**Kick-off: under-ride transport AGV for our own lines**

Operators on the assembly lines push light racks between stations all day. Production engineering will build and maintain a small battery-driven transport AGV to take this over. It drives under a loaded rack, raises it off the floor, carries it to the next station and sets it down. We expect to build five a year.

- **Load:** 100 kg including the rack. Its centre may lie 150 mm from the vehicle's middle lengthwise, 100 mm across, and 0.5 m above the lifting surface.
- **Racks:** the underside is 430 mm above the floor, with 620 mm clear between the legs. The feet must rise at least 20 mm. Pick-up may take 5 s and set-down 10 s. Our rack locators bolt down with M6 screws at 80 x 120 mm spacing.
- **Travel:** at least 1 m/s, and it must turn on the spot. The route has 5 % ramps and floor joints with steps up to 4 mm.
- **Size and mass:** no longer than 900 mm, to suit the parking bays. No heavier than 85 kg, so that the workshop's small hoist can lift it.
- **Energy:** six hours on a charge at an average draw of 100 W. The system voltage is 25.6 V, to suit the chargers we own.
- **Surroundings:** dry indoor halls, 10 to 35 °C, with people on foot in the same aisles. ISO 3691-4 applies.
- **Service:** one technician must be able to change the battery from outside, with the vehicle standing on its wheels.
- **Cost:** materials, bought units and outside work should stay under €15,000 per vehicle. At this volume there is no budget for dedicated tooling.

Processes and suppliers are open. Please come back with a layout, the load cases behind it, and a plain list of whatever falls short.

# The design

**What the rack and the floor demand**

The lowered vehicle must pass under 430 mm and between legs 620 mm apart. I set the load plate's top at 414 mm and give it 40 mm of stroke.

My first mass estimate is 66 kg. The summed parts come to about 77 kg, so I size with 77 kg, or 177 kg laden.

- Climbing 5 % takes 177 × 9.81 × 0.05 = 87 N. Rolling resistance at 2 % adds 35 N, giving 122 N.
- An emergency stop at 0.5 m/s² takes 177 × 0.5 = 89 N on the level, leaving out the help of rolling resistance. Down the ramp it takes 89 + 87 − 35 = 141 N.
- The lift raises the payload and about 15 kg of moving parts, 1.13 kN.

**Keeping two driven wheels on an uneven floor**

Turning on the spot calls for two driven wheels on the middle axis and castors at the corners. With all six wheels fixed to a stiff frame, a shallow hollow under a driven wheel would take its grip away. I therefore stand the frame on four 75 mm castors and hang each driven wheel on a sprung rocker with about 8 mm of travel each way.

The spring is compressed by 67 mm at 1.75 N/mm, so it pushes with 117 N, 222 mm behind the pivot. The axle is 130 mm behind it. That gives 117 × 222 / 130 = 200 N at the tyre, and the drive's own weight brings it to about 245 N.

Braking pulls at floor level, 75 mm below the pivot, and tends to lift the rocker. At a friction of 0.6 the tyre keeps 245 / (1 + 0.6 × 75/130) = 182 N, so the pair brakes with 218 N.

**Fitting the drives between the rack's legs**

The reducer's face lies 174 mm from the centreline. The servo alone is 115 mm long, which leaves 59 mm for an inline reducer, too little for a two-stage one. I use right-angle 20:1 reducers with the motors upright. Their tops reach 240 mm, inside windows in the middle plate.

A 0.64 N m motor gives about 11 N m at the wheel after losses. Climbing needs 122 / 2 × 0.075 = 4.6 N m, and the downhill stop 5.3 N m. At 3,000 rpm the 150 mm wheel runs at 150 rpm, or 1.18 m/s. The reducer's own bearings, rated 1.2 kN radially, carry the wheel.

**One jack, four guides**

A scissor lift starting 10° from flat would need 1.13 / tan 10° = 6.4 kN at its foot. Four corner actuators need four drives kept in step, which works against the cost aim. I choose one central Tr16 x 4 screw with a bronze nut, and guide the plate separately.

At 1.5 kN and a friction of 0.15 the screw needs about 2.6 N m. Through a 30:1 worm at an assumed 60 % efficiency, that is 0.15 N m of the motor's 0.22 N m. At 4,500 rpm the plate rises at 10 mm/s. The thread's lead angle is 5.2° against a friction angle of 8.8°, so it holds without a brake.

An off-centre load makes 981 × 0.18 = 177 N m. Four 30 mm posts take 44 N m each, as a couple of about 360 N over a 123 mm ball bush. The posts are bored out to 20 mm to save mass, and bend at only 21 MPa.

**A frame from flat plate**

A welded frame would need a jig, and machining after welding. Instead, a 10 mm base plate and a 15 mm middle plate of 6061 are joined by six sawn 30 mm profiles. In steel of the same thickness the middle plate alone would add about 20 kg and break the mass limit.

The seats for the jack and all four bushes are cut in the middle plate in one set-up, so the guides stay parallel. The load plate's cap screws float by 0.5 mm and are tightened last, so the plate takes the posts and jack where they stand.

**Processes for five a year**

- Covers are 2 mm 5052 sheet, laser-cut, with corners rolled to 90 mm radius. The brackets behind them are bent steel with clinch nuts.
- The rockers and clevises are milled from 6061. Hubs, the thrust housing and the lift tube are turned.
- The bumper caps are sintered nylon, which forms their stepped pocket without a mould.
- The deck is laser-cut black acrylic, with wide holes for its thermal growth.

Motors, reducers, worm gearbox, ball bushes, castors, tyres, battery and nearly all electronics are catalogue units. The lifting screw is bought to order with its collar, and a small I/O board is our own.

**Stopping for people**

A safety scanner looks forward through a slot under the middle plate. From full speed the vehicle needs 1.18² / (2 × 0.5) = 1.39 m, plus 0.18 m for 0.15 s of delay, or 1.57 m. The protective field is 2 m long.

Pressure-sensitive edges guard the front, the rear and all four corners. Reversing is held to 0.1 m/s, and so are the corners when turning on the spot. Each end has a stop button. The drives brake the vehicle first, and the holding brakes close at standstill.

**Battery, leads and access**

The 768 Wh battery stands on a bridge above the rear castors, which saves the length of a separate bay. The cover brackets leave it a doorway 212 mm wide, so it is 200 mm wide and 168 mm long, and the bridge reaches forward to suit. The lower rear cover is its door. Six cover screws, the edge's plug, the battery's two plugs and three clamp screws free the battery to slide out backwards.

The battery's leads rise through a grommet in the middle plate; the other cables between the tiers pass through its rubber-lined motor windows. The motor leads flex in a free run beside each rocker. The load sensor's lead rises through the deck in a slack loop.

**Order of assembly**

1. Clevises, rockers, springs and the front castors go onto the base plate.
2. Lower brackets, the rear bridge with its castors, uprights and drives follow, then sensors, lamps and slot floor.
3. The middle plate arrives with jack and bushes fitted. The electronics go on it.
4. Battery, covers, bumpers and deck close the hull.
5. The yoke, posts and load plate go on last.

**Check against the brief**

The model lacks three things called for below: the folding skirt, the flanks' safety edges and detection at the rack's legs.

- **Load, 100 kg:** met by the castors; the rear bridge's 5 mm sheet is still to be worked out. With the load at its permitted corner, the worst castor carries about 78 kg at rest on a flat floor. A stop at 0.9 m/s² would raise that to about 95 kg, and an uneven floor can add to it, so castors rated 80 kg would fall short. Even when they brake with 183 N at full droop, the tyres carry 183 / 0.6 = 305 N, or 31 kg. That leaves 177 − 31 = 146 kg for all four castors together, and each is rated 150 kg.
- **Stability:** not yet shown. In a level stop at 0.9 m/s² about 160 N m would hold the hull down against 103 N m tipping it. Down the ramp it would be about 170 against 160, which is thin. The forward stop is therefore held to 0.5 m/s², which leaves about 160 against 114 there. In a power loss the brakes grip rolling wheels. At a friction of 0.7 about 176 N m then tips the hull and only about as much holds it, so weaker or delayed brakes must be worked out, then tested.
- **Rack height and width:** met, at 414 mm high and 542 mm over the bumper caps.
- **Feet clear by 20 mm:** to be tested. The rise is 24 mm, less an estimated 2 to 3 mm of sag at the loaded end. If it sags more than 4 mm, the stroke must grow.
- **Pick-up and set-down:** met, at 4 s and 8.7 s. The last 20 mm go down at 3 mm/s.
- **M6 spacing:** met, at 80 x 120 mm. The locators must stay under 16 mm high to pass beneath the rack; their height is to be asked.
- **Speed and turning:** met, at 1.18 m/s.
- **5 % ramp:** met, with the friction to be tested. The downhill stop needs 141 N. At a friction of 0.6 it has 218 N, or about 183 N with both rockers at full droop. A stop at 0.9 m/s² would need 159 + 87 − 35 = 211 N, too much at full droop.
- **4 mm steps:** missed from rest, where I estimate about 2 mm. At a run I estimate 5 mm, to be tested. If halted against a step, the vehicle backs off and takes a run; how long a run it needs is to be tested too. Reversing at 0.1 m/s allows no run, so larger castors must be worked out.
- **Length:** met, at 776 mm.
- **Mass:** not yet shown. About 77 kg, to be confirmed on the scales, leaves 8 kg for the skirt, the flanks' edges, the leg detection and larger castors, which are still to be weighed up.
- **25.6 V:** met by the battery. Whether the chargers give 29.2 V and suit the socket's pilot contact is to be asked.
- **Six hours:** met with a new battery. The vehicle parks with a tenth of its charge left, so a 25 Ah battery would give only 576 Wh / 100 W = 5.8 h. The 30 Ah battery gives 691 Wh / 100 W = 6.9 h, and must be replaced once it has lost 13 % of its capacity. Its length is scaled from a 25 Ah unit, 140 × 30 / 25 = 168 mm, and is to be confirmed with the supplier.
- **Temperature:** met for the deck's growth, 0.4 mm against 0.6 mm of play; the electronics are to be tested with the skirt on, as it holds in their heat.
- **ISO 3691-4:** missed. The open gap under the load plate remains a finger trap, so the plate goes down only at standstill, with a warning. A folding skirt must close it; how it folds into the lowered gap of 34 mm, and how it is fastened, are to be worked out. The plate itself has no opening for fingers, only the load sensor's small one, so the limit switches are reached with the plate off. The rear edge wraps both corners as far as the battery door's seams, but the flanks between have no safety edge and need one. Its rails and leads are to be worked out, and so are its inputs, as the relay's two are taken. The scanner looks out above 200 mm, over the standard's lying test body of that diameter, and must sit lower. The carried rack's legs stand outside every edge and need detection of their own.
- **Battery change:** met, with 7 kg to lift out.
- **Cost:** not costed; quotes must be set against the €15,000. The single jack, flat-plate frame, catalogue drives and tool-free processes serve it.

design.py (build123d, millimetres) builds the pieces and their assembly, and ends with product, the parts list, where each made piece names the folder of its shop programs. Its other words: bodies: what moves as one, the first standing still; joins: how the copies of a body hold; joints: a tree, each at 0 in the pose drawn; stops: copies that meet at the end of a range; couples: gears, screws, belts and cables; rolls: how it runs on the floor; springs: their two ends; cables: drawn only; order: each copy with the way it comes from, and how far; show: about six seconds of the product at work; along: threaded on before the wire is fixed; carries: the load of its use; yearly: how many are made in a year; spec: the ratings, loads, sizes and flows of such a product; drives: what moves each axis; tools: tool points with their payload. Part 1 of 4:

FILE: design.py
"""Prototype transport AGV: four castors under the frame, two drive wheels on sprung rockers, and a screw jack under the load plate. The front faces -y."""

import math
from collections import namedtuple
from functools import cache

from build123d import *


# Hull
HALF_W, HALF_L, CORNER, SKIN, SEAM_GAP = 240, 360, 90, 2, 0.5
IN_W, IN_L = HALF_W - SKIN, HALF_L - SKIN
PLATE_BREAK, SHEET_BREAK = 0.5, 0.3  # on the cut edges that a hand meets
BASE_Z, BASE_T = 30, 10
SLOT_Z, SLOT_T, SLOT_END, SLOT_CORNER = 200, 3, -155, 100
MID_Z, MID_T = 231, 15
DECK_Z, DECK_T, DECK_LIP = 367, 3, 2
PLATE_Z, PLATE_T, PLATE_HALF_W, PLATE_HALF_L, PLATE_CORNER = 404, 10, 238, 370, 95
BASE_TOP, MID_TOP, DECK_TOP, PLATE_TOP = BASE_Z + BASE_T, MID_Z + MID_T, DECK_Z + DECK_T, PLATE_Z + PLATE_T
UPPER_SEAM, FRONT_SEAM, REAR_SEAM, SEAM_SCREW = 255, -178, 247, 10
DECK_HOLE = {5: 7, 3: 4.2}  # wide, so that the acrylic can grow
UPPER_SCREW_X, UPPER_SCREW_Z = 135, (273, 345)
LOWER_SCREW_X, LOWER_SCREW_Z, LOWER_SCREW_Y = 119, 152, (-213, -168)
PANEL_SCREW_Y = (-128, 53, 234)
REAR_SCREW_Y, REAR_SCREW_Z, COVER_HOLE = 265, 140, 6.5
NICHE_X, NICHE_Y, NICHE_Z = 135, 255, 158
SIDE_NOTCH_X, SIDE_NOTCH_W = 186, 48
YOKE_OPENING, YOKE_OPENING_Y, SIGHT_HOLE = 100, 78, 11
PAYLOAD_HOLES = [*((x, y) for x in (-120, -40, 40, 120) for y in (-320, -200, 200, 320)), *((x, y) for x in (-120, 120) for y in (-80, 80)),
                 *((x, y) for x in (-205, 205) for y in (-150, -40, 40, 150))]
POST_WINDOW, LEAD_WINDOW, LEAD_WINDOW_AT = (56, 70), (50, 60), (-92, -205)
DECK_PILLARS = [(x, 322) for x in (-175, 175)]

# Fittings in the hull
GRILLE_X, GRILLE_Z, GRILLE_D, GRILLE_PITCH, GRILLE_BAR = -75, 315, 50, 10, 2.5
STOP_X, STOP_Z, STOP_TRAVEL, STOP_HOLE = 67, 321, 4, 22.3  # IEC 60947-5-1 panel hole, 22 mm
CAMERA, CAMERA_Z, CAMERA_OPENING, CAMERA_PITCH = (90, 25, 25), 145, (100, 33), 45
CAMERA_BACK = -HALF_L + 1 + CAMERA[2]
SCANNER_Y, SCANNER_RELIEF, RELIEF_BLEND = -317, 53, 2
SCANNER, SCANNER_Z, SCANNER_HOLES = (80, 80, 37), 159, [(x, y) for x in (-25, 25) for y in (0, 30)]
LAMP_INSET, LAMP_PITCH, PILLAR_D = 53, 67, 10
BUMPER_Z, RAIL_H, RAIL_T, RAIL_CORNER, RAIL_END = 47, 35, 8, 88, -212
EDGE_H, EDGE_DEPTH, EDGE_END, CAP_START, CAP_L, CAP_WALL = 34, 20, -216, -226, 28, 3
GROOVE_MOUTH, GROOVE_W, GROOVE_LIP, GROOVE_DEPTH, FOOT_PLAY = 10, 15, 1.5, 4.5, 0.2  # the edge maker's C-rail
EDGE_LEAD_Y, EDGE_LEAD_HOLE, CAP_SCREW_Y, CAP_SCREW_SEAT = -236, 7, -205, 18
REAR_WRAP, REAR_TAIL, REAR_RAIL_SCREW_X, REAR_RAIL_SCREW_Z = 90, 20, (55, 142), 59  # the rear edge turns so many degrees round each corner, and runs on straight
REAR_LEAD_X, EDGE_PLUG_Z, EDGE_PLUG_L, EDGE_PLUG_OFF = 142, 80, 40, 15
SENSOR_RAIL_X, SENSOR_RAIL_Y, SENSOR_RAIL_L, SENSOR_RAIL_H, LOAD_SENSOR_X, COUPLER_X = 0, -190, 126, 29, 98, 58
ANTENNA_AT, LEAD_CLIP_AT = (0, -238), (-52, -222)
MAIN_SWITCH_X, CHARGE_X, REAR_PANEL_Z, FLANGE_PITCH, FLANGE_T = 70, -5, 325, 52, 3
REAR_STOP_X, START_X, RELEASE_X, BUTTON_Z, BUTTON_HOLE = -88, -88, 100, 274, 16.2
SWITCH_SPACER, SWITCH_HOLE = 10, 40  # the main switch lies sunk, inside the load plate's outline

# Frame
UPRIGHT, UPRIGHT_CORE, UPRIGHT_THREAD = 30, 6.8, 24
UPRIGHTS = [(x, y) for x in (-215, 215) for y in (-98, 135)] + [(-30, -104), (30, 104)]
STEEL_T, TAPPED_T, FOOT_L, FOOT_SCREW, LIP_L, LIP_SCREW = 2.5, 3, 31, 24, 18.5, 11
RIB_T, RIB_DEPTH, RIB_TIP, RIB_FOOT, RIB_SCREWS = 3, 60, 15, 25, [(16, 11), (16, 50)]
FRONT_RIB_X, REAR_RIB_X, SIDE_RIB_Y = 86, (34, -45), (100, -132)
MOTOR_WINDOW_X, MOTOR_WINDOW, WINDOW_CORNER, LINER_W, LINER_T = 124, (132, 160), 15, 20, 2
BATTERY_LEADS_AT, BATTERY_LEADS_HOLE = (62, 334), 32
CASTOR_X, CASTOR_Y, CASTOR_H, CASTOR_D, CASTOR_TRAIL, CASTOR_PITCH, CASTOR_WELL = 140, 260, 100, 75, 25, 48, 136
CARRIER_T, CARRIER_PAD, CARRIER_ARM, CARRIER_REACH, CARRIER_ANGLES, CASTOR_PILLAR_D = 10, 72, 24, 82, (0, 115, 215), 20
BRIDGE_L, BRIDGE_T, BRIDGE_Y, BRIDGE_HALF, BRIDGE_FOOT, BRIDGE_SCREW = 350, 5, 246, 86, 110, 101  # reaches further forward of the castors than behind them, for the battery's length
BRIDGE_BEND, BRIDGE_REAR_FOOT, BRIDGE_REAR_LEG, BRIDGE_RELIEF, BRIDGE_RELIEF_R = 6.5, 200, 310, 18, 6
BRIDGE_TOP = CASTOR_H + BRIDGE_T
BATTERY, CLAMP_T, CLAMP_SCREW_X, CLAMP_SCREW_Z = (200, 168, 115), 3, (-60, 0, 60), 73
PAD, PAD_GAP = (60, 12, 3), 2  # the foam is squeezed by a third
SHELF_W, SHELF_END, SHELF_PILLARS = 116, -274, [(x, y) for x in (-50, 50) for y in (-319, -283)]

# Drive modules
# The frame stands on its four castors. Each drive wheel hangs on a rocker and follows the floor 8 mm up or down.
# A spring of 1.75 N/mm, 67 mm shorter than free, bears on the tail with 117 N: with the drive's own weight the tyre presses with 245 N (205 to 290 over its travel).
# The two tyres so carry two thirds of the empty vehicle. Braking and reversing tend to lift the rockers; the tyres then still grip with 220 N.
WHEEL_D, TYRE_W, BAND_D, HUB_D, HUB_WEB, HUB_FLANGE, HUB_RECESS, HUB_X = 150, 36, 126, 120, 25, 3, 100, 185
AXLE_Z, SHAFT_D, KEY_W, KEYWAY_TO = WHEEL_D / 2, 14, 5, 9.3  # DIN 6885 key 5 x 5
ROCKER_X, ROCKER_T, ROCKER_WEB, ROCKER_R, ARM_H, TAIL_H, TAIL_END, TAIL_HOLE = 157, 25, 8, 38, 44, 24, 110, 18
ROCKER_MID, REDUCER_X = ROCKER_X + ROCKER_T / 2, ROCKER_X + ROCKER_T - ROCKER_WEB
REDUCER_D, REDUCER_POCKET, REDUCER_SPIGOT, REDUCER_PCD, SPIGOT_DEPTH, SHAFT_WAY = 60, 61, 40, 52, 4, 30
MOTOR_OFFSET, MOTOR_SEAT, MOTOR_SPIGOT, MOTOR_PCD, WHEEL_RATIO = 77, 50, 50, 70, 20  # 60 mm servo flange
PIVOT_Y, PIVOT_D, BUSH_D, BUSH_L, BUSH_FLANGE, BUSH_FLANGE_T = -130, 12, 16, 10, 22, 2
PIVOT_L, BUSH_BORE = 60, 12.03
CLEVIS, CLEVIS_GAP, CLEVIS_FLOOR, FORK_LEAD_IN = (PIVOT_L - 0.2, 36, 50), 29.3, 7, 1  # the pivot's nut seats on the shoulder and leaves the fork free
DOWEL_D, DOWEL_L, DOWEL_SEAT, DOWEL_SLIP = 5, 16, 4.98, 5.04  # a round and a diamond pin, tight in the clevis, sliding in the base plate
PIN_COLLAR, PIN_COLLAR_T, PIN_RECESS = 7, 1.5, 3  # the diamond pin's collar lies trapped in a countersink of the base plate
CLEVIS_SCREWS, CLEVIS_DOWELS = [(x, y) for x in (-22, 22) for y in (-10, 10)], [(0, -11), (0, 11)]
STOP_POST_Y, STEM_D, STOP_CAP_D, STOP_CAP_T, STOP_CAP_FLATS, BUFFER_D, BUFFER_T = 92, 11, 34, 5, 30, 22, 8
SPRING_D, SPRING_WIRE, SPRING_COILS, SPRING_FREE, SPRING_FITTED = 30, 2.5, 11, 127, 60
SPRING_SEAT_D, SPRING_SEAT_T, SPRING_SEAT_BORE, SPRING_SEAT_PILOT, SPRING_SPIGOT_D, SPRING_SPIGOT_H = 32, 3, 16, 8, 24.4, 4
TAIL_TOP, TAIL_TRAVEL = AXLE_Z + TAIL_H / 2, AXLE_Z - TAIL_H / 2 - BASE_TOP - BUFFER_T  # the travel is the same each way
SPRING_Z = TAIL_TOP + SPRING_SEAT_T
UPPER_BUFFER_Z = SPRING_Z + SPRING_SPIGOT_H + TAIL_TRAVEL
WASHER_D, WASHER_T = 22, 5

# Lift
POST_X, POST_Y, POST_D, COLLAR_D, COLLAR_H, COLLAR_Z = 165, 195, 30, 45, 16, 371  # DIN 705 collars; let down on the bushes, they prop the plate while the jack is out
STROKE, OVERRUN, LEAD, WORM_RATIO = 40, 2, 4, 30
GUIDE_D, GUIDE_L, GUIDE_FLANGE_T, GUIDE_PCD = 45, 123, 10, 60  # LMK30L
GUIDE_Z = MID_Z - GUIDE_FLANGE_T  # the bushes stand in bored seats, flange below; their tops stay a finger's 25 mm under the collars
POST_L, POST_BORE, POST_BORE_L, POST_WAY = 245, 20, 200, 36  # at the upper stop a post still runs right through its bush and the slot floor
POST_FLANGE_D, POST_FLANGE_T, POST_RECESS, POST_PCD = 60, 12, 4, 44
HOUSING_BORE, HOUSING_D, HOUSING_T, HOUSING_SPIGOT, HOUSING_BOSS, HOUSING_H, HOUSING_PCD = 44, 76, 8, 10, 40, 12, 60
THRUST, THRUST_Z, LEDGE_BORE = (12, 26, 9), 250, 16  # bearing 51101; both its rings are backed under the balls
GEARBOX_H, GEARBOX_SPIGOT, WORM_OFFSET, WORM_SEAT, LIFT_FLANGE, LIFT_SPIGOT, LIFT_PCD = 60, 4, 30, 52, 40, 30, 46  # 40 mm servo flange
LIFT_KEY, LIFT_KEYWAY = 3, 3.06  # DIN 6885 key 3 x 3, a sliding fit in the worm, so that the spigot alone locates the motor
NUT_Z, NUT_L, NUT_D, NUT_FLANGE, NUT_PCD = 268, 35, 28, 6, 40
TUBE_D, TUBE_BORE, TUBE_DOG_D, TUBE_DOG_T, TUBE_PCD, TUBE_SPIGOT, TUBE_SPIGOT_H = 56, 25, 66, 8, 44, 34, 4
YOKE, YOKE_T, YOKE_CORNER, YOKE_MARGIN = (150, 160), 20, 10, 22  # with that margin the deck's window stays a finger's 25 mm from the yoke
YOKE_RECESS = TUBE_SPIGOT_H + 1
YOKE_SCREWS = [(x, y) for x in (-62, 62) for y in (-65, 0, 65)]
YOKE_Z, TUBE_Z, SCREW_TOP = PLATE_Z - YOKE_T, NUT_Z + NUT_FLANGE, NUT_Z + NUT_L + STROKE + OVERRUN
GEARBOX_Z = MID_Z - GEARBOX_H
SCREW_END = GEARBOX_Z - 0.5
LIMIT_Y, LIMIT_SIZE, LIMIT_SCREW_Y, LIMIT_SETTING = 35, 18, (49, 61), 8
LIMIT_Z = [TUBE_Z, TUBE_Z + TUBE_DOG_T + STROKE]  # each switch trips as the edge of the tube's collar passes its middle
LIMIT_FOOT = [(32, y) for y in LIMIT_SCREW_Y]
SPEAKER_Y, SPEAKER_PITCH, SPEAKER_FOOT = -355, 42, [(-18, 45), (8, 45)]

# Electric units: the middle of the underside, the size, and the plugs on the faces
Unit = namedtuple("Unit", "at size plugs")
COMPUTER = Unit((0, -210, MID_TOP), (150, 90, 45), {"rear": "scanner camera imu board can power", "front": "speaker radio"})
RADIO = Unit((-150, -285, MID_TOP), (60, 40, 22), {"top": "power antenna data"})
FUSE = Unit((95, 115, MID_TOP), (44, 30, 25), {"top": "in charge out"})
BRANCH_FUSES = Unit((152, 144, MID_TOP), (56, 20, 20), {"top": "battery rail lift charge"})
CONTACTORS = [Unit((90, y, MID_TOP), (44, 40, 55), {"top": "in coil out tap"}) for y in (245, 180)]  # tap: a second lug of the output
TERMINALS = Unit((-20, 275, MID_TOP), (110, 30, 25), {"top": "charge drive battery switch contactor", "front": "12V 24V 5V"})
RELAY = Unit((-69, 170, MID_TOP), (108, 45, 70), {"top": "rear_edge edge stop power start K2 K1", "front": "left_brake ramp scanner drive lift right_brake", "rear": "rear_stop release charger status"})
CONVERTERS = [Unit((x, 290, MID_TOP), (50, 40, 22), {"top": plugs}) for x, plugs in ((-160, "out in"), (160, "out in out2"))]
CONTROL_SUPPLY = Unit((-135, 120, MID_TOP), (50, 40, 22), {"top": "out2 in out"})
WHEEL_DRIVE = Unit((0, -170, BASE_TOP), (150, 80, 36), {"top": "left_motor left_encoder shunt safety can minus plus can_out lift right_encoder right_motor", "front": "ramp speed"})
LIFT_DRIVE = Unit((80, -80, BASE_TOP), (96, 56, 30), {"top": "can encoder minus motor safety low high plus"})
SHUNT = Unit((-88, -76, BASE_TOP), (50, 50, 25), {"top": "rail"})
IMU = Unit((0, 0, BASE_TOP), (36, 36, 14), {"top": "usb"})
UNIT_FOOT, UNIT_FOOT_T, PLUG = 12, 2, 8
BOARD, BOARD_Y, BOARD_T, BOARD_PITCH, STANDOFF_H = (110, 70), -85, 1.6, (100, 60), 10
BOARD_PLUGS = {"power": (-35, 28), "stop": (1, 28), "load": (18, 28), "bus": (35, 28),
               "lamp1": (-30, -28), "lamp2": (-10, -28), "lamp3": (10, -28), "lamp4": (30, -28)}

# Metric screws: coarse pitch, clearance hole, countersunk head
PITCH = {3: 0.5, 4: 0.7, 5: 0.8, 6: 1, 8: 1.25, 10: 1.5}
CLEAR = {3: 3.4, 4: 4.5, 5: 5.5, 6: 6.6, 8: 9, 10: 11}
FLOATING = {5: (6, 10, 5.5), 6: (7, 12, 6.5)}  # cap screws with 0.5 to move each way: hole, counterbore and its depth
SINK, LEAD_IN = 2.24, 0.5
CLINCH = {5: (6.4, 8.7, 2), 3: (4.2, 6.3, 1.5)}  # self-clinching nuts: shank, body and its height

UP, DOWN, RIGHT, LEFT, BACK, FORE = (0, 0, 1), (0, 0, -1), (1, 0, 0), (-1, 0, 0), (0, 1, 0), (0, -1, 0)
SIDES = (1, -1)
ON, UNDER = (Align.CENTER, Align.CENTER, Align.MIN), (Align.CENTER, Align.CENTER, Align.MAX)


def seat(at, way=DOWN):
    """The place of a screw or hole that enters at a point and runs that way."""
    return Plane(at, z_dir=-Vector(way)).location


def seats(points, z, way=DOWN):
    return [seat((x, y, z), way) for x, y in points]


def each(places, inner):
    return [place * one for place in places for one in inner]


def square(pitch_x, pitch_y=None):
    return [(i * pitch_x / 2, j * (pitch_y or pitch_x) / 2) for i in SIDES for j in SIDES]


def bolt_circle(d):
    return square(d / math.sqrt(2))


def plan(places):
    return [(p.position.X, p.position.Y) for p in places]


def unit_feet(unit):
    length, width, _ = unit.size
    return [(s * (length + UNIT_FOOT) / 2, y) for s in SIDES for y in ((8 - width / 2, width / 2 - 8) if width > 50 else (0,))]


def unit_seats(*units):
    return [Pos(unit.at) * one for unit in units for one in seats(unit_feet(unit), UNIT_FOOT_T)]


def unit_plugs(unit):
    """Where each plug stands on its unit, pointing the way that its lead leaves."""
    (length, width, high), found = unit.size, {}
    for face, names in unit.plugs.items():
        for k, name in enumerate(names.split()):
            x = round(length * ((k + 0.5) / len(names.split()) - 0.5))
            at, way = {"top": ((x, 0, high), UP), "front": ((x, -width / 2, high // 2), FORE), "rear": ((x, width / 2, high // 2), BACK)}[face]
            found[name] = Plane(at, z_dir=way).location
    return found


# Cover brackets: width, height, cover screws (across, up), foot pitch, the thread in the top lip and its places across
Bracket = namedtuple("Bracket", "width high screws foot lip lip_screws", defaults=[(0,)])
UPPER_END = Bracket(30, DECK_Z - MID_TOP, [(0, z - MID_TOP) for z in UPPER_SCREW_Z], 14, 5)
UPPER_SIDE = Bracket(35, DECK_Z - MID_TOP, [(s * SEAM_SCREW, z - MID_TOP) for s in SIDES for z in UPPER_SCREW_Z], 18, 3, (-SEAM_SCREW, SEAM_SCREW))
LOWER_END = Bracket(26, SLOT_Z - SLOT_T - BASE_TOP, [(0, LOWER_SCREW_Z - BASE_TOP)], 12, 3)
LOWER_SIDE = Bracket(62, SLOT_Z - SLOT_T - BASE_TOP, [(s * (LOWER_SCREW_Y[1] - LOWER_SCREW_Y[0]) / 2, LOWER_SCREW_Z - BASE_TOP) for s in SIDES], 44, 3)
REAR_SIDE_Y = REAR_SEAM - SEAM_SCREW
REAR_SIDE = Bracket(71, LOWER_SCREW_Z + 10 - BASE_TOP, [(0, LOWER_SCREW_Z - BASE_TOP), *((s * (REAR_SCREW_Y - REAR_SIDE_Y), REAR_SCREW_Z - BASE_TOP) for s in SIDES)], 52, 0)

# Places of the pieces
ENDS = (Rot(0, 0, 0), Rot(0, 0, 180))
UPPER_ENDS = each(ENDS, [Pos(s * UPPER_SCREW_X, -IN_L, MID_TOP) for s in SIDES])
UPPER_SIDES = [Pos(s * IN_W, y, MID_TOP) * Rot(0, 0, 90 * s) for s in SIDES for y in (-UPPER_SEAM, UPPER_SEAM)]
LOWER_ENDS = each(ENDS, [Pos(s * LOWER_SCREW_X, -IN_L, BASE_TOP) for s in SIDES])
LOWER_SIDES = [Pos(s * IN_W, sum(LOWER_SCREW_Y) / 2, BASE_TOP) * Rot(0, 0, 90 * s) for s in SIDES]
REAR_SIDES = [Pos(s * IN_W, REAR_SIDE_Y, BASE_TOP) * Rot(0, 0, 90 * s) for s in SIDES]
BRACKETS = {"Lower end bracket": (LOWER_END, LOWER_ENDS), "Lower side bracket": (LOWER_SIDE, LOWER_SIDES), "Rear side bracket": (REAR_SIDE, REAR_SIDES),
            "Upper end bracket": (UPPER_END, UPPER_ENDS), "Upper side bracket": (UPPER_SIDE, UPPER_SIDES)}
RIBS = [Pos(FRONT_RIB_X, -IN_L, MID_TOP), *(Pos(x, IN_L, MID_TOP) * ENDS[1] for x in REAR_RIB_X), *each(ENDS, [Pos(IN_W, y, MID_TOP) * Rot(0, 0, 90) for y in SIDE_RIB_Y])]
MOTOR_WINDOWS = [Pos(s * MOTOR_WINDOW_X, 0) for s in SIDES]
NICHES = each(ENDS, [Pos(NICHE_X, -NICHE_Y, NICHE_Z), Pos(-NICHE_X, -NICHE_Y, NICHE_Z) * Rot(0, 0, -90)])
LAMP_IN_NICHE = Pos(LAMP_INSET, -LAMP_INSET) * Rot(0, 0, 45)
LAMPS, LAMP_EARS = each(NICHES, [LAMP_IN_NICHE]), [(s * LAMP_PITCH / 2, 0) for s in SIDES]
BRIDGE = Pos(0, BRIDGE_Y, BASE_TOP)
CASTORS = [Pos(s * CASTOR_X, y) for y in (-CASTOR_Y, CASTOR_Y) for s in SIDES]
BATTERY_AT = Pos(0, BRIDGE_Y, BRIDGE_TOP)
BATTERY_CLAMPS = [BATTERY_AT * end * Pos(0, -BRIDGE_HALF) for end in ENDS]
PADS = each(BATTERY_CLAMPS, [Plane((0, 0, 11), RIGHT, BACK).location, Plane((0, 13, BATTERY[2] + PAD_GAP), RIGHT, DOWN).location,
                             *(Plane((s * (BATTERY[0] / 2 + PAD_GAP), 13, 55), UP, (-s, 0, 0)).location for s in SIDES)])
CAMERA_AT, SCANNER_AT = Pos(0, CAMERA_BACK, CAMERA_Z) * Rot(90, 0, 0), Pos(0, SCANNER_Y, SCANNER_Z)
AXLES = [end * Pos(0, 0, AXLE_Z) for end in ENDS]
ROCKERS = [Pos(0, 0, AXLE_Z) * flip * Pos(ROCKER_X, 0) for flip in (Rot(0, 0, 0), Rot(0, 180, 0))]
REDUCERS = each(AXLES, [Pos(REDUCER_X, 0)])
MOTORS = each(REDUCERS, [Pos(-MOTOR_OFFSET, 0, MOTOR_SEAT)])
HUBS = each(AXLES, [Pos(HUB_X, 0) * Rot(0, 90, 0)])
CLEVISES = [Pos(s * ROCKER_MID, PIVOT_Y, BASE_TOP) for s in SIDES]
PIVOTS = [seat((s * (ROCKER_MID + CLEVIS[0] / 2), PIVOT_Y, AXLE_Z), (-s, 0, 0)) for s in SIDES]
STOP_POSTS = [Pos(s * ROCKER_MID, STOP_POST_Y) for s in SIDES]
CARRIERS = [CASTORS[0] * Pos(0, 0, CASTOR_H), CASTORS[1] * Pos(0, 0, CASTOR_H + CARRIER_T) * Rot(0, 180, 0)]
CARRIER_FEET = [(CARRIER_REACH * math.cos(math.radians(a)), CARRIER_REACH * math.sin(math.radians(a))) for a in CARRIER_ANGLES]
CASTOR_PILLARS = plan(each(CARRIERS, seats(CARRIER_FEET, 0)))
POSTS = [Pos(x, y) for x, y in square(2 * POST_X, 2 * POST_Y)]
POST_TOP = PLATE_Z - POST_FLANGE_T + POST_RECESS
COLLARS = each(POSTS[:2], [Pos(0, 0, COLLAR_Z)])
LIFT_MOTOR = Pos(WORM_OFFSET, -WORM_SEAT, GEARBOX_Z + GEARBOX_H / 2) * Rot(90, 0, 0)
END_WASHERS = [*each(HUBS, [Pos(0, 0, HUB_WEB)]), Pos(0, 0, SCREW_TOP), seat((0, 0, SCREW_END), UP)]
LIMITS = [Pos(0, LIMIT_Y, z) for z in LIMIT_Z]
STOP, REAR_STOP = STOPS = [seat((STOP_X, -HALF_L, STOP_Z), BACK), seat((REAR_STOP_X, HALF_L, STOP_Z), FORE)]
SPEAKER_BRACKET = Pos(GRILLE_X, SPEAKER_Y, MID_TOP)
SPEAKER = Pos(GRILLE_X, SPEAKER_Y + TAPPED_T, GRILLE_Z) * Rot(-90, 0, 0)
SWITCH_OPENING, CHARGE_SOCKET = (Pos(x, HALF_L, REAR_PANEL_Z) * Rot(-90, 0, 0) for x in (MAIN_SWITCH_X, CHARGE_X))
START_BUTTON, RELEASE_BUTTON = BUTTONS = [Pos(x, HALF_L, BUTTON_Z) * Rot(-90, 0, 0) for x in (START_X, RELEASE_X)]
MAIN_SWITCH = SWITCH_OPENING * Pos(0, 0, -SKIN - SWITCH_SPACER - FLANGE_T)
SENSOR_RAIL = Pos(SENSOR_RAIL_X, SENSOR_RAIL_Y, PLATE_Z)
RAIL_HOLES, SENSOR_HOLES, COUPLER_DROP = [(x, 15) for x in (15, SENSOR_RAIL_L - 22)], [(LOAD_SENSOR_X + s * 8, -10) for s in SIDES], 19
LOAD_SENSOR = SENSOR_RAIL * Pos(LOAD_SENSOR_X, 0)
COUPLER = SENSOR_RAIL * seat((COUPLER_X, 0, -COUPLER_DROP), BACK)
EDGE_LEAD = seat((GROOVE_DEPTH - HALF_W - RAIL_T, EDGE_LEAD_Y, BUMPER_Z), RIGHT)
REAR_EDGE_LEAD = seat((REAR_LEAD_X, HALF_L + RAIL_T - GROOVE_DEPTH, BUMPER_Z), FORE)
EDGE_PLUG = Pos(REAR_LEAD_X, IN_L - EDGE_PLUG_OFF, EDGE_PLUG_Z)
BOARD_AT = Pos(0, BOARD_Y, MID_TOP + STANDOFF_H)


def foot_seats(places, bracket):
    return each(places, seats([(s * bracket.foot / 2, FOOT_SCREW) for s in SIDES], STEEL_T))


def nut_seats(bracket, size):
    """The clinch nuts of one size, on the inner side of a bracket's web and lip."""
    web = [seat((x, STEEL_T, z), FORE) for x, z in bracket.screws if size == 5]
    return web + [seat((x, LIP_SCREW, bracket.high - STEEL_T), UP) for x in bracket.lip_screws if size == bracket.lip]


def side_seats(*spots):
    return [seat((s * HALF_W, y, z), (-s, 0, 0)) for s in SIDES for y, z in spots]


def front_seats(x, *heights):
    return [seat((s * x, -HALF_L, z), BACK) for s in SIDES for z in heights]


# Seats of the screws
UPPER_COVER_SEATS = front_seats(UPPER_SCREW_X, *UPPER_SCREW_Z) + side_seats(*((-UPPER_SEAM - SEAM_SCREW, z) for z in UPPER_SCREW_Z))
LOWER_FRONT_SEATS = front_seats(LOWER_SCREW_X, LOWER_SCREW_Z) + side_seats((LOWER_SCREW_Y[0], LOWER_SCREW_Z))
LOWER_REAR_SEATS = front_seats(LOWER_SCREW_X, LOWER_SCREW_Z) + side_seats((-REAR_SCREW_Y, REAR_SCREW_Z), (-REAR_SCREW_Y, MID_Z + MID_T / 2))
UPPER_PANEL_HOLES = [(s * (UPPER_SEAM - SEAM_SCREW), z) for s in SIDES for z in UPPER_SCREW_Z]
PANEL_EDGE_HOLES = [(y, MID_Z + MID_T / 2) for y in PANEL_SCREW_Y]
LOWER_PANEL_HOLES = [(LOWER_SCREW_Y[1], LOWER_SCREW_Z), (REAR_SIDE_Y, LOWER_SCREW_Z), *PANEL_EDGE_HOLES]
COVER_SEATS = [*each(ENDS, UPPER_COVER_SEATS), *LOWER_FRONT_SEATS, *each(ENDS[1:], LOWER_REAR_SEATS), *side_seats(*UPPER_PANEL_HOLES, *LOWER_PANEL_HOLES)]
LOWER_FOOT_SEATS = foot_seats(LOWER_ENDS, LOWER_END) + foot_seats(LOWER_SIDES, LOWER_SIDE) + foot_seats(REAR_SIDES, REAR_SIDE)
UPPER_FOOT_SEATS = [*foot_seats(UPPER_ENDS, UPPER_END), *foot_seats(UPPER_SIDES, UPPER_SIDE), *each(RIBS, seats(RIB_SCREWS, RIB_T)),
                    *each([SPEAKER_BRACKET], seats(SPEAKER_FOOT, TAPPED_T)), *seats(LIMIT_FOOT, MID_TOP + STEEL_T)]
DECK_SEATS = {bracket.lip: each(places, seats([(x, LIP_SCREW) for x in bracket.lip_screws], bracket.high + DECK_T))
              for bracket, places in ((UPPER_END, UPPER_ENDS), (UPPER_SIDE, UPPER_SIDES))}
SLOT_SEATS = each(LOWER_ENDS[:2] + LOWER_SIDES, [Pos(0, LIP_SCREW, LOWER_END.high + SLOT_T)])
BRIDGE_FEET = [(s * x, y) for y, across in ((-BRIDGE_SCREW, (75, 160)), (BRIDGE_SCREW, (25, 85))) for x in across for s in SIDES]
BRIDGE_SEATS = each([BRIDGE], seats(BRIDGE_FEET, BRIDGE_T))
FRONT_CASTOR_SEATS = each(CASTORS[:2], seats(square(CASTOR_PITCH), CASTOR_H + CARRIER_T))
REAR_CASTOR_SEATS = each(CASTORS[2:], seats(square(CASTOR_PITCH), BRIDGE_TOP))
CLAMP_SEATS = each(BATTERY_CLAMPS, [seat((x, -CLAMP_T, CLAMP_SCREW_Z - BRIDGE_TOP), BACK) for x in CLAMP_SCREW_X])
CLINCHED = {size: [(f"{name}-{n}", place * one) for name, (bracket, places) in BRACKETS.items() for n, place in enumerate(places, 1) for one in nut_seats(bracket, size)] for size in CLINCH}
CLINCHED[5] += [("Rear bridge-1", one * seat((0, 0, -CLAMP_T - BRIDGE_T), UP)) for one in CLAMP_SEATS]
LIMIT_SEATS = [seat((-LIMIT_SIZE / 2, y, z), RIGHT) for z in LIMIT_Z for y in LIMIT_SCREW_Y]
SHELF_SEATS = seats(SHELF_PILLARS, SCANNER_Z)
CAMERA_SEATS = [seat((s * CAMERA_PITCH / 2, CAMERA_BACK + CLAMP_T, CAMERA_Z), FORE) for s in SIDES]
SCANNER_SEATS = each([SCANNER_AT], seats(SCANNER_HOLES, -CLAMP_T, UP))
LAMP_SEATS = each(LAMPS, seats(LAMP_EARS, 2))
PILLARS = plan(LAMP_SEATS) + SHELF_PILLARS
BUMPER_SCREW_Z = BASE_Z + BASE_T / 2
BUMPER_SEATS = front_seats(45, BUMPER_SCREW_Z) + front_seats(138, BUMPER_SCREW_Z) + side_seats((-245, BUMPER_SCREW_Z))
REAR_RAIL_SEATS = [one for x in REAR_RAIL_SCREW_X for one in front_seats(x, REAR_RAIL_SCREW_Z)]
CAP_SEATS = side_seats((CAP_SCREW_Y, BUMPER_SCREW_Z))
BASE_SUNK_SEATS = each(CLEVISES, seats(CLEVIS_SCREWS, -BASE_T, UP)) + seats(plan(STOP_POSTS), BASE_Z, UP)
REDUCER_HOLES = [seat((ROCKER_T, y, z), LEFT) for y, z in bolt_circle(REDUCER_PCD)]
GUIDE_SEATS = each(POSTS, seats(bolt_circle(GUIDE_PCD), GUIDE_Z, UP))
POST_FLANGE_SEATS = each(POSTS, seats(bolt_circle(POST_PCD), PLATE_TOP - FLOATING[5][2]))
YOKE_SEATS = seats(YOKE_SCREWS, PLATE_TOP - FLOATING[6][2])
LOWER_UNIT_SEATS = unit_seats(WHEEL_DRIVE, LIFT_DRIVE, SHUNT, IMU)
UPPER_UNIT_SEATS = unit_seats(COMPUTER, RADIO, FUSE, BRANCH_FUSES, *CONTACTORS, TERMINALS, RELAY, *CONVERTERS, CONTROL_SUPPLY)
BOARD_SEATS = each([BOARD_AT], seats(square(*BOARD_PITCH), BOARD_T))
FLANGE_HOLES = [(s * FLANGE_PITCH / 2, 0) for s in SIDES]
SOCKET_SEATS = each([CHARGE_SOCKET], seats(FLANGE_HOLES, FLANGE_T))
SWITCH_SEATS = each([SWITCH_OPENING], seats(FLANGE_HOLES, 0))


# Features
def holes(places, d, depth):
    with Locations(*places):
        Cylinder(d / 2, depth, align=UNDER, mode=Mode.SUBTRACT)


def cleared(places, size, depth):
    holes(places, CLEAR[size], depth)


def countersunk(places, size, depth):
    cleared(places, size, depth)
    with Locations(*places):
        Cone(CLEAR[size] / 2, SINK * size / 2, (SINK * size - CLEAR[size]) / 2, align=UNDER, mode=Mode.SUBTRACT)


def floating(places, size, depth):
    hole, counterbore, sunk = FLOATING[size]
    holes(places, hole, depth)
    holes(places, counterbore, sunk)


def lead_in(places, d, size=LEAD_IN):
    with Locations(*places):
        Cone(d / 2, d / 2 + size, size, align=UNDER, mode=Mode.SUBTRACT)


def fitted(places, d, depth):
    """A reamed or bored seat with its lead-in."""
    holes(places, d, depth)
    lead_in(places, d)


def tapped_blind(places, size, depth):
    """A thread of that depth; its core hole runs three pitches further and ends in the drill's point."""
    core, drilled = size - PITCH[size], depth + 3 * PITCH[size]
    holes(places, size, depth)
    holes(places, core, drilled)
    with Locations(*each(places, [Pos(0, 0, -drilled)])):
        Cone(0, core / 2, 0.3 * core, align=UNDER, mode=Mode.SUBTRACT)


def break_edges(blank, thickness, size):
    """Chamfers the outline and the openings on both sides of a plate or a bent sheet."""
    sides = [face for face in blank.faces() if 2 * face.area > thickness * sum(edge.length for edge in face.edges())]
    rims = [edge for face in sides for edge in face.edges()]
    chamfer([edge for edge in rims if rims.count(edge) == 1], size)


def turned(*profile):
    """The half section (radius, z) of a round piece."""
    with BuildSketch(Plane.XZ) as half:
        Polygon(*profile, align=None)
    return half.sketch


def bent(plane, thickness, radius, *line):
    """The section of a sheet whose middle follows the line round square bends."""
    points = [Vector(p) for p in line]
    ways = [(b - a).normalized() for a, b in zip(points, points[1:])]
    across = [Vector(-w.Y, w.X) * (thickness / 2) for w in ways]
    shifts = [across[0], *(a + b for a, b in zip(across, across[1:])), across[-1]]
    with BuildSketch(plane) as section:
        Polygon(*(p + s for p, s in zip(points, shifts)), *(p - s for p, s in zip(points[::-1], shifts[::-1])), align=None)
        for point, shift, a, b in zip(points[1:], shifts[1:], ways, ways[1:]):
            inward = shift * a.cross(b).Z
            for corner, r in ((point + inward, radius), (point - inward, radius + thickness)):
                fillet(section.vertices().sort_by_distance(corner)[0], r)
    return section.sketch


def hull_band(z0, z1, end_y):
    """A cover's plain band: across the front, round both corners and back to end_y."""
    with BuildPart() as band:
        with BuildSketch(Plane.XY.offset(z0)):
            RectangleRounded(2 * HALF_W, 2 * HALF_L, CORNER)
            RectangleRounded(2 * IN_W, 2 * IN_L, CORNER - SKIN, mode=Mode.SUBTRACT)
        extrude(amount=z1 - z0)
        split(bisect_by=Plane.XZ.offset(-end_y))
    return band.part


# Frame
def make_base_plate():
    with BuildPart() as plate:
        with BuildSketch():
            RectangleRounded(2 * IN_W, 2 * IN_L, CORNER)
            with Locations(*CASTORS):
                Circle(CASTOR_WELL / 2, mode=Mode.SUBTRACT)
            for side in SIDES:
                with Locations((side * IN_W, 0)):
                    RectangleRounded(2 * (IN_W - ROCKER_X + 5), WHEEL_D + 2, 6, mode=Mode.SUBTRACT)
                    RectangleRounded(2 * (IN_W - 60), REDUCER_D + 16, 6, mode=Mode.SUBTRACT)
        extrude(amount=BASE_T)
        break_edges(plate, BASE_T, PLATE_BREAK)
        countersunk(seats(UPRIGHTS + CASTOR_PILLARS, 0, UP), 8, BASE_T)
        countersunk(seats(plan(BASE_SUNK_SEATS), 0, UP), 6, BASE_T)
        countersunk(seats(PILLARS, 0, UP), 4, BASE_T)
        for size, places in ((6, BRIDGE_SEATS), (5, LOWER_FOOT_SEATS), (4, LOWER_UNIT_SEATS)):
            holes(seats(plan(places), BASE_T), size, BASE_T)
        fitted(seats(plan(each(CLEVISES, seats(CLEVIS_DOWELS, 0))), BASE_T), DOWEL_SLIP, BASE_T)
        lead_in(seats(plan(each(CLEVISES, seats(CLEVIS_DOWELS[1:], 0))), BASE_T), DOWEL_SLIP, PIN_RECESS)
        tapped_blind([Pos(0, 0, -BASE_Z) * one * Pos(0, 0, -SKIN) for one in BUMPER_SEATS + CAP_SEATS], 4, 12)
    return plate.part


def make_middle_plate():
    with BuildPart() as plate:
        with BuildSketch() as outline:
            RectangleRounded(2 * HALF_W, 2 * HALF_L, CORNER)
            with Locations((0, SLOT_END - SEAM_GAP)):  # behind the slot the covers lie over its edge
                Rectangle(2 * HALF_W, 2 * HALF_L, align=(Align.CENTER, Align.MIN), mode=Mode.SUBTRACT)
            RectangleRounded(2 * IN_W, 2 * IN_L, CORNER)
            with Locations((0, SCANNER_Y)):
                Circle(SCANNER_RELIEF, mode=Mode.SUBTRACT)
            fillet(outline.vertices().group_by(Axis.Y)[0].filter_by_position(Axis.X, -SCANNER_RELIEF, SCANNER_RELIEF), RELIEF_BLEND)
            with Locations(*MOTOR_WINDOWS):
                RectangleRounded(*MOTOR_WINDOW, WINDOW_CORNER, mode=Mode.SUBTRACT)
            with Locations(BATTERY_LEADS_AT):
                Circle(BATTERY_LEADS_HOLE / 2, mode=Mode.SUBTRACT)
        extrude(amount=MID_T)
        break_edges(plate, MID_T, PLATE_BREAK)
        fitted([seat((0, 0, MID_T)), seat((0, 0, 0), UP)], HOUSING_BORE, MID_T)  # centres the thrust housing from above and the gearbox from below
        fitted(seats(plan(POSTS), 0, UP), GUIDE_D, MID_T)
        countersunk(seats(UPRIGHTS, MID_T), 8, MID_T)
        countersunk(seats(DECK_PILLARS, 0, UP), 5, MID_T)
        cleared(seats(bolt_circle(HOUSING_PCD), MID_T), 6, MID_T)
        holes(seats(plan(GUIDE_SEATS), MID_T), 6, MID_T)
        for size, places in ((5, UPPER_FOOT_SEATS), (4, UPPER_UNIT_SEATS), (3, BOARD_SEATS)):
            tapped_blind(seats(plan(places), MID_T), size, size + 4)
        tapped_blind([Pos(0, 0, -MID_Z) * one * Pos(0, 0, -SKIN) for one in side_seats(*PANEL_EDGE_HOLES, (REAR_SCREW_Y, MID_Z + MID_T / 2))], 5, 10)
    return plate.part


def make_upright():
    """Slotted profile 30 x 30, slot 8."""
    with BuildPart() as upright:
        with BuildSketch():
            RectangleRounded(UPRIGHT, UPRIGHT, 2)
            with PolarLocations(UPRIGHT / 2, 4):
                Polygon((1, 4), (-2.2, 4), (-2.2, 8), (-4.5, 8), (-8.5, 4), (-8.5, -4), (-4.5, -8), (-2.2, -8), (-2.2, -4), (1, -4), align=None, mode=Mode.SUBTRACT)
            Circle(UPRIGHT_CORE / 2, mode=Mode.SUBTRACT)
        extrude(amount=MID_Z - BASE_TOP)
        holes([seat((0, 0, MID_Z - BASE_TOP)), seat((0, 0, 0), UP)], 8, UPRIGHT_THREAD)
    return upright.part


def make_rear_bridge():
    """The hat section that carries the rear castors and the battery; its rear leg is cut back round the cover brackets and lamp pillars."""
    leg, low, high = BRIDGE_HALF - BRIDGE_T / 2, BRIDGE_T / 2, BRIDGE_TOP - BASE_TOP
    top = high - BRIDGE_T / 2
    with BuildPart() as bridge:
        extrude(bent(Plane.YZ, BRIDGE_T, BRIDGE_BEND, (-BRIDGE_FOOT, low), (-leg, low), (-leg, top), (leg, top), (leg, low), (BRIDGE_FOOT, low)), BRIDGE_L / 2, both=True)
        for plane, bend, kept, through in ((Plane.XZ, 0, BRIDGE_REAR_FOOT, -BRIDGE_FOOT), (Plane.XY, BRIDGE_HALF, BRIDGE_REAR_LEG, high)):
            with BuildSketch(plane):
                with Locations([(s * BRIDGE_L / 2, bend) for s in SIDES]):
                    RectangleRounded(BRIDGE_L - kept, 2 * BRIDGE_RELIEF, BRIDGE_RELIEF_R)
            extrude(amount=through, mode=Mode.SUBTRACT)
        cleared(seats(BRIDGE_FEET, BRIDGE_T) + each([BRIDGE.inverse()], REAR_CASTOR_SEATS), 6, BRIDGE_T)
        holes([BRIDGE.inverse() * one * Pos(0, 0, -CLAMP_T) for one in CLAMP_SEATS], CLINCH[5][0], BRIDGE_T)
    return bridge.part


def make_castor_carrier():
    """Stands on three pillars over a front castor's well; turned over, it serves on the left."""
    with BuildPart() as carrier:
        with BuildSketch() as outline:
            RectangleRounded(CARRIER_PAD, CARRIER_PAD, 6)
            for foot in CARRIER_FEET:
                SlotCenterPoint(Vector(foot) / 2, foot, CARRIER_ARM)
        extrude(amount=CARRIER_T)
        cleared(seats(square(CASTOR_PITCH), CARRIER_T), 6, CARRIER_T)
        cleared(seats(CARRIER_FEET, CARRIER_T), 8, CARRIER_T)
    return carrier.part


def pillar(d, length, size, depth):
    """A length of bar, tapped at both ends."""
    with BuildPart() as part:
        Cylinder(d / 2, length, align=ON)
        tapped_blind([seat((0, 0, length)), seat((0, 0, 0), UP)], size, depth)
    return part.part


def make_castor_pillar():
    return pillar(CASTOR_PILLAR_D, CASTOR_H - BASE_TOP, 8, 22)


def make_deck_pillar():
    return pillar(PILLAR_D, DECK_Z - MID_TOP, 5, 12)  # under each rear corner of the deck


def make_battery_clamp():
    """One of two that shut the battery in between their foam pads."""
    half, ear, web, lip = BATTERY[0] / 2 - 4, BATTERY[0] / 2 + PAD_GAP + CLAMP_T / 2, -CLAMP_T / 2, BATTERY[2] + PAD_GAP + CLAMP_T / 2
    with BuildPart() as clamp:
        extrude(bent(Plane.YZ, CLAMP_T, 4, (web, CLAMP_SCREW_Z - BRIDGE_TOP - 12), (web, lip), (20, lip)), half, both=True)
        extrude(bent(Plane.XY.offset(20), CLAMP_T, 4, (-ear, 20), (-ear, web), (ear, web), (ear, 20)), 70, dir=UP)
        with BuildSketch(Plane.XZ):
            with Locations((0, 55)):
                RectangleRounded(160, 76, 8)
        extrude(amount=CLAMP_T, mode=Mode.SUBTRACT)
        cleared(each([BATTERY_CLAMPS[0].inverse()], CLAMP_SEATS[:3]), 5, CLAMP_T)
    return clamp.part


def cover_bracket(bracket):
    """A steel channel behind the covers' screws."""
    middle, top = STEEL_T / 2, bracket.high - STEEL_T / 2
    line = [(FOOT_L, middle), (middle, middle), *([(middle, top), (LIP_L, top)] if bracket.lip else [(middle, bracket.high)])]
    with BuildPart() as part:
        extrude(bent(Plane.YZ, STEEL_T, STEEL_T, *line), bracket.width / 2, both=True)
        cleared(foot_seats([Pos()], bracket), 5, STEEL_T)
        for size in {5, bracket.lip or 5}:
            holes(nut_seats(bracket, size), CLINCH[size][0], STEEL_T)
    return part.part


def make_upper_end_bracket():
    return cover_bracket(UPPER_END)


def make_upper_side_bracket():
    return cover_bracket(UPPER_SIDE)


def make_lower_end_bracket():
    return cover_bracket(LOWER_END)


def make_lower_side_bracket():
    return cover_bracket(LOWER_SIDE)


def make_rear_side_bracket():
    with BuildPart() as bracket:
        add(cover_bracket(REAR_SIDE))
        with Locations([(s * REAR_SIDE.width / 2, 0, REAR_SCREW_Z + 10 - BASE_TOP) for s in SIDES]):
            Box(REAR_SIDE.width - 22, 10, 20, align=ON, mode=Mode.SUBTRACT)  # passes under the lamp niche
    return bracket.part


def make_cover_rib():
    """Stands edge-on behind a cover and takes a push on it, or a blow on the stop button."""
    middle, high, back = RIB_T / 2, DECK_Z - MID_TOP - SEAM_GAP, SEAM_GAP + RIB_DEPTH
    with BuildPart() as rib:
        extrude(bent(Plane.XZ.offset(-SEAM_GAP), RIB_T, 4, (RIB_FOOT, middle), (middle, middle), (middle, high)), RIB_DEPTH, dir=BACK)
        with BuildSketch(Plane.YZ):
            Polygon((back, RIB_FOOT), (back, high), (SEAM_GAP + RIB_TIP, high), align=None)
        extrude(amount=RIB_T, mode=Mode.SUBTRACT)
        cleared(seats(RIB_SCREWS, RIB_T), 5, RIB_T)
    return rib.part


# Covers
def make_upper_front_cover():
    with BuildPart() as cover:
        add(hull_band(MID_TOP + SEAM_GAP, DECK_Z, -UPPER_SEAM - SEAM_GAP))
        holes(UPPER_COVER_SEATS, COVER_HOLE, SKIN + 1)
        holes([STOP], STOP_HOLE, SKIN)
        with BuildSketch(Plane.XZ.offset(IN_L)):
            with Locations((GRILLE_X, GRILLE_Z)):
                Circle(GRILLE_D / 2)
                with GridLocations(0, GRILLE_PITCH, 1, 5):
                    Rectangle(GRILLE_D + 2, GRILLE_BAR, mode=Mode.SUBTRACT)
        extrude(amount=SKIN, mode=Mode.SUBTRACT)
        break_edges(cover, SKIN, SHEET_BREAK)
    return cover.part


def make_upper_rear_cover():
    """Carries the rear stop button, the main switch, the charge socket, the start button and the brake release."""
    with BuildPart() as cover:
        add(hull_band(MID_TOP + SEAM_GAP, DECK_Z, -UPPER_SEAM - SEAM_GAP))
        holes(UPPER_COVER_SEATS, COVER_HOLE, SKIN + 1)
        for place, d in ((SWITCH_OPENING, SWITCH_HOLE), (CHARGE_SOCKET, 31), (REAR_STOP, STOP_HOLE), (START_BUTTON, BUTTON_HOLE), (RELEASE_BUTTON, BUTTON_HOLE)):
            holes([ENDS[1] * place], d, SKIN)
        cleared(each(ENDS[1:], SOCKET_SEATS + SWITCH_SEATS), 4, FLANGE_T + SKIN)
        break_edges(cover, SKIN, SHEET_BREAK)
    return cover.part


def lamp_notches(top):
    with BuildSketch(Plane.XZ.offset(NICHE_Y)) as notches:
        with Locations([(s * HALF_W, (NICHE_Z + top) / 2) for s in SIDES]):
            Rectangle(2 * (HALF_W - NICHE_X), top - NICHE_Z)
    return notches.sketch


def make_lower_front_cover():
    with BuildPart() as cover:
        add(hull_band(BASE_Z, SLOT_Z, FRONT_SEAM - SEAM_GAP / 2))
        extrude(lamp_notches(SLOT_Z), HALF_L, mode=Mode.SUBTRACT)
        with BuildSketch(Plane.XZ.offset(IN_L)):
            with Locations((0, CAMERA_Z)):
                SlotOverall(*CAMERA_OPENING)
        extrude(amount=SKIN, mode=Mode.SUBTRACT)
        holes(LOWER_FRONT_SEATS, COVER_HOLE, SKIN)
        holes(BUMPER_SEATS + CAP_SEATS, 5.5, SKIN)
        holes([EDGE_LEAD], EDGE_LEAD_HOLE + 0.5, RAIL_T + SKIN)
        break_edges(cover, SKIN, SHEET_BREAK)
    return cover.part


def make_lower_rear_cover():
    """The battery's door, which carries the rear safety edge."""
    with BuildPart() as cover:
        add(hull_band(BASE_Z, MID_TOP, -REAR_SEAM - SEAM_GAP / 2))
        extrude(lamp_notches(SLOT_Z), HALF_L, mode=Mode.SUBTRACT)
        holes(LOWER_REAR_SEATS, COVER_HOLE, SKIN + 1)
        holes(REAR_RAIL_SEATS, 5.5, SKIN)
        holes([ENDS[1] * REAR_EDGE_LEAD], EDGE_LEAD_HOLE + 0.5, RAIL_T + SKIN)
        break_edges(cover, SKIN, SHEET_BREAK)
    return cover.part

def make_upper_side_panel():
    with BuildPart() as panel:
        with BuildSketch(Plane.YZ):
            with Locations((0, (MID_TOP + SEAM_GAP + DECK_Z) / 2)):
                RectangleRounded(2 * (UPPER_SEAM - SEAM_GAP), DECK_Z - MID_TOP - SEAM_GAP, 1)
            with Locations(UPPER_PANEL_HOLES):
                Circle(COVER_HOLE / 2, mode=Mode.SUBTRACT)
        extrude(amount=SKIN)
        break_edges(panel, SKIN, SHEET_BREAK)
    return panel.part


def make_lower_side_panel():
    front, rear = FRONT_SEAM + SEAM_GAP / 2, REAR_SEAM - SEAM_GAP / 2
    with BuildPart() as panel:
        with BuildSketch(Plane.YZ) as outline:
            Polygon((front, BASE_Z), (rear, BASE_Z), (rear, MID_TOP), (SLOT_END, MID_TOP), (SLOT_END, SLOT_Z), (front, SLOT_Z), align=None)
            fillet(outline.vertices(), 1)
            with Locations(LOWER_PANEL_HOLES):
                Circle(COVER_HOLE / 2, mode=Mode.SUBTRACT)
        extrude(amount=SKIN)
        break_edges(panel, SKIN, SHEET_BREAK)
    return panel.part


def make_deck():
    with BuildPart() as deck:
        with BuildSketch():
            RectangleRounded(2 * (HALF_W + DECK_LIP), 2 * (HALF_L + DECK_LIP), CORNER)
            with Locations(*POSTS):
                RectangleRounded(*POST_WINDOW, 3, mode=Mode.SUBTRACT)
            with Locations([(s * HALF_W, 0) for s in SIDES]):
                RectangleRounded(2 * (HALF_W - SIDE_NOTCH_X), SIDE_NOTCH_W, 3, mode=Mode.SUBTRACT)
            RectangleRounded(*(side + 2 * YOKE_MARGIN for side in YOKE), YOKE_CORNER + YOKE_MARGIN, mode=Mode.SUBTRACT)
            with Locations(LEAD_WINDOW_AT):
                RectangleRounded(*LEAD_WINDOW, 3, mode=Mode.SUBTRACT)
            for size, places in DECK_SEATS.items():
                with Locations(plan(places)):
                    Circle(DECK_HOLE[size] / 2, mode=Mode.SUBTRACT)
            with Locations(DECK_PILLARS):
                Circle(DECK_HOLE[5] / 2, mode=Mode.SUBTRACT)
            with Locations(ANTENNA_AT):
                Circle(3.5, mode=Mode.SUBTRACT)
        extrude(amount=DECK_T)
    return deck.part


def make_slot_floor():
    """The floor of the scanner's slot, turned up at the back to close it. The scanner slides out through the notch."""
    half_w, half_l, wall = IN_W - SEAM_GAP, IN_L - SEAM_GAP, SLOT_END + SLOT_T / 2
    with BuildPart() as floor:
        extrude(bent(Plane.YZ, SLOT_T, 4, (-half_l, -SLOT_T / 2), (wall, -SLOT_T / 2), (wall, MID_Z - SLOT_Z - 1.5)), half_w, both=True)
        fillet(floor.edges().filter_by(Axis.Z).group_by(Axis.Y)[0], SLOT_CORNER)
        with BuildSketch():
            with Locations((0, -half_l)):
                SlotCenterToCenter(2 * (half_l + SCANNER_Y), 56, rotation=90)
            with Locations([(s * POST_X, -POST_Y) for s in SIDES]):
                Circle(POST_WAY / 2)
        extrude(amount=-SLOT_T, mode=Mode.SUBTRACT)
        break_edges(floor, SLOT_T, SHEET_BREAK)
        countersunk(seats(plan(SLOT_SEATS), 0), 3, SLOT_T)
    return floor.part


def lamp_niche(top):
    """A shelf with two walls, in a corner of the hull."""
    reach, relief = IN_W - SEAM_GAP - NICHE_X, 3
    with BuildPart() as niche:
        extrude(bent(Plane.XZ.offset(relief), SKIN, SKIN, (reach, -SKIN / 2), (-SKIN / 2, -SKIN / 2), (-SKIN / 2, top - NICHE_Z)), reach - relief, dir=FORE)
        extrude(bent(Plane.YZ.offset(relief), SKIN, SKIN, (-reach, -SKIN / 2), (SKIN / 2, -SKIN / 2), (SKIN / 2, top - NICHE_Z)), reach - relief, dir=RIGHT)
        fillet(niche.edges().filter_by(Axis.Z).sort_by_distance((reach, -reach, 0))[0], CORNER - SKIN - SEAM_GAP)
        cleared(each([LAMP_IN_NICHE], seats(LAMP_EARS, 0)), 4, SKIN)
        holes([LAMP_IN_NICHE], 10, SKIN)
    return niche.part


def make_front_lamp_niche():
    return lamp_niche(SLOT_Z - SLOT_T - SEAM_GAP)


def make_rear_lamp_niche():
    return lamp_niche(MID_Z - 1)


def make_lamp_pillar():
    """Two carry each lamp, and four more the sensor bracket."""
    return pillar(PILLAR_D, NICHE_Z - SKIN - BASE_TOP, 4, 12)


def make_sensor_bracket():
    """A shelf for the scanner, with a lip for the camera."""
    shelf, lip = SCANNER_Z - CLAMP_T / 2, CAMERA_BACK + CLAMP_T / 2
    with BuildPart() as bracket:
        extrude(bent(Plane.YZ, CLAMP_T, 4, (SHELF_END, shelf), (lip, shelf), (lip, CAMERA_Z - 9)), SHELF_W / 2, both=True)
        cleared(SHELF_SEATS + SCANNER_SEATS, 4, CLAMP_T)
        cleared(CAMERA_SEATS, 3, CLAMP_T)
    return bracket.part


def make_speaker_bracket():
    middle, rise = TAPPED_T / 2, GRILLE_Z - MID_TOP
    with BuildPart() as bracket:
        extrude(bent(Plane.YZ, TAPPED_T, TAPPED_T, (53, middle), (middle, middle), (middle, rise + 30)), 29, both=True)
        holes([seat((0, 0, rise), BACK)], 46, TAPPED_T)
        holes([seat((x, 0, rise + z), BACK) for x, z in square(SPEAKER_PITCH)], 3, TAPPED_T)
        cleared(seats(SPEAKER_FOOT, TAPPED_T), 5, TAPPED_T)
    return bracket.part


# Bumper
def bumper_path(wrap, tail):
    """A rail's outer face: across the front, so many degrees round each corner, and straight on for the tail."""
    radius, front, turn = RAIL_CORNER + RAIL_T, -HALF_L - RAIL_T, math.radians(wrap)
    tangent, along = radius * math.tan(turn / 2), Vector(math.cos(turn), math.sin(turn))
    corner = Vector(HALF_W - RAIL_CORNER + tangent, front)
    end = corner + along * (tangent + tail)
    with BuildLine(Plane.XY.offset(BUMPER_Z)) as path:
        FilletPolyline((end.X, end.Y), (corner.X, front), (-corner.X, front), (-end.X, end.Y), radius=radius)
    return Plane((end.X, end.Y, BUMPER_Z), (along.Y, -along.X, 0), -along), path.line


def front_path(end):
    return bumper_path(90, end + HALF_L - RAIL_CORNER)


def both_halves(*half):
    """A section's lower half (outward, down), and its mirror above."""
    return [*((out, -down) for out, down in half), *half[::-1]]


def rail_section():
    """A C-rail."""
    mouth, inside = GROOVE_MOUTH / 2, GROOVE_W / 2
    return both_halves((-RAIL_T, RAIL_H / 2), (0, RAIL_H / 2), (0, mouth), (-GROOVE_LIP, mouth), (-GROOVE_LIP, inside), (-GROOVE_DEPTH, inside))


def clip_foot():
    """The edge's foot: two rubber barbs that fold as they go in and catch 2.3 deep behind each lip of the rail."""
    neck, barb, catch, floor = GROOVE_MOUTH / 2 - FOOT_PLAY, GROOVE_W / 2 - FOOT_PLAY, -GROOVE_LIP - FOOT_PLAY, FOOT_PLAY - GROOVE_DEPTH
    return both_halves((0, neck), (catch, neck), (catch, barb), (floor, neck - FOOT_PLAY))


def bumper_rail(start, path, screws, lead):
    with BuildPart() as rail:
        with BuildSketch(start):
            Polygon(*rail_section(), align=None)
        sweep(path=path)
        countersunk(each(screws, [Pos(0, 0, RAIL_T)]), 4, RAIL_T)
        holes([lead], EDGE_LEAD_HOLE, RAIL_T)
    return rail.part


def make_bumper_rail():
    return bumper_rail(*front_path(RAIL_END), BUMPER_SEATS, EDGE_LEAD)


def make_rear_bumper_rail():
    """Comes off with the battery's door, which bears on the base plate's edge behind it."""
    return bumper_rail(*bumper_path(REAR_WRAP, REAR_TAIL), REAR_RAIL_SEATS, ENDS[1] * REAR_EDGE_LEAD)


def edge_section(plane, back, depth, high):
    """The safety edge's round-nosed section, from its back outward."""
    with BuildSketch(plane) as section:
        with Locations((back, 0)):
            Rectangle(depth, high, align=(Align.MIN, Align.CENTER))
        fillet(section.vertices().group_by(Axis.X)[-1], high / 2 - 3)
    return section.sketch


def safety_edge(start, path):
    with BuildPart() as edge:
        with BuildSketch(start):
            add(edge_section(Plane.XY, 0, EDGE_DEPTH, EDGE_H))
            Polygon(*clip_foot()[::-1], align=None)
        sweep(path=path)
    return edge.part


def make_safety_edge():
    return safety_edge(*front_path(EDGE_END))


def make_rear_safety_edge():
    return safety_edge(*bumper_path(REAR_WRAP, REAR_TAIL))
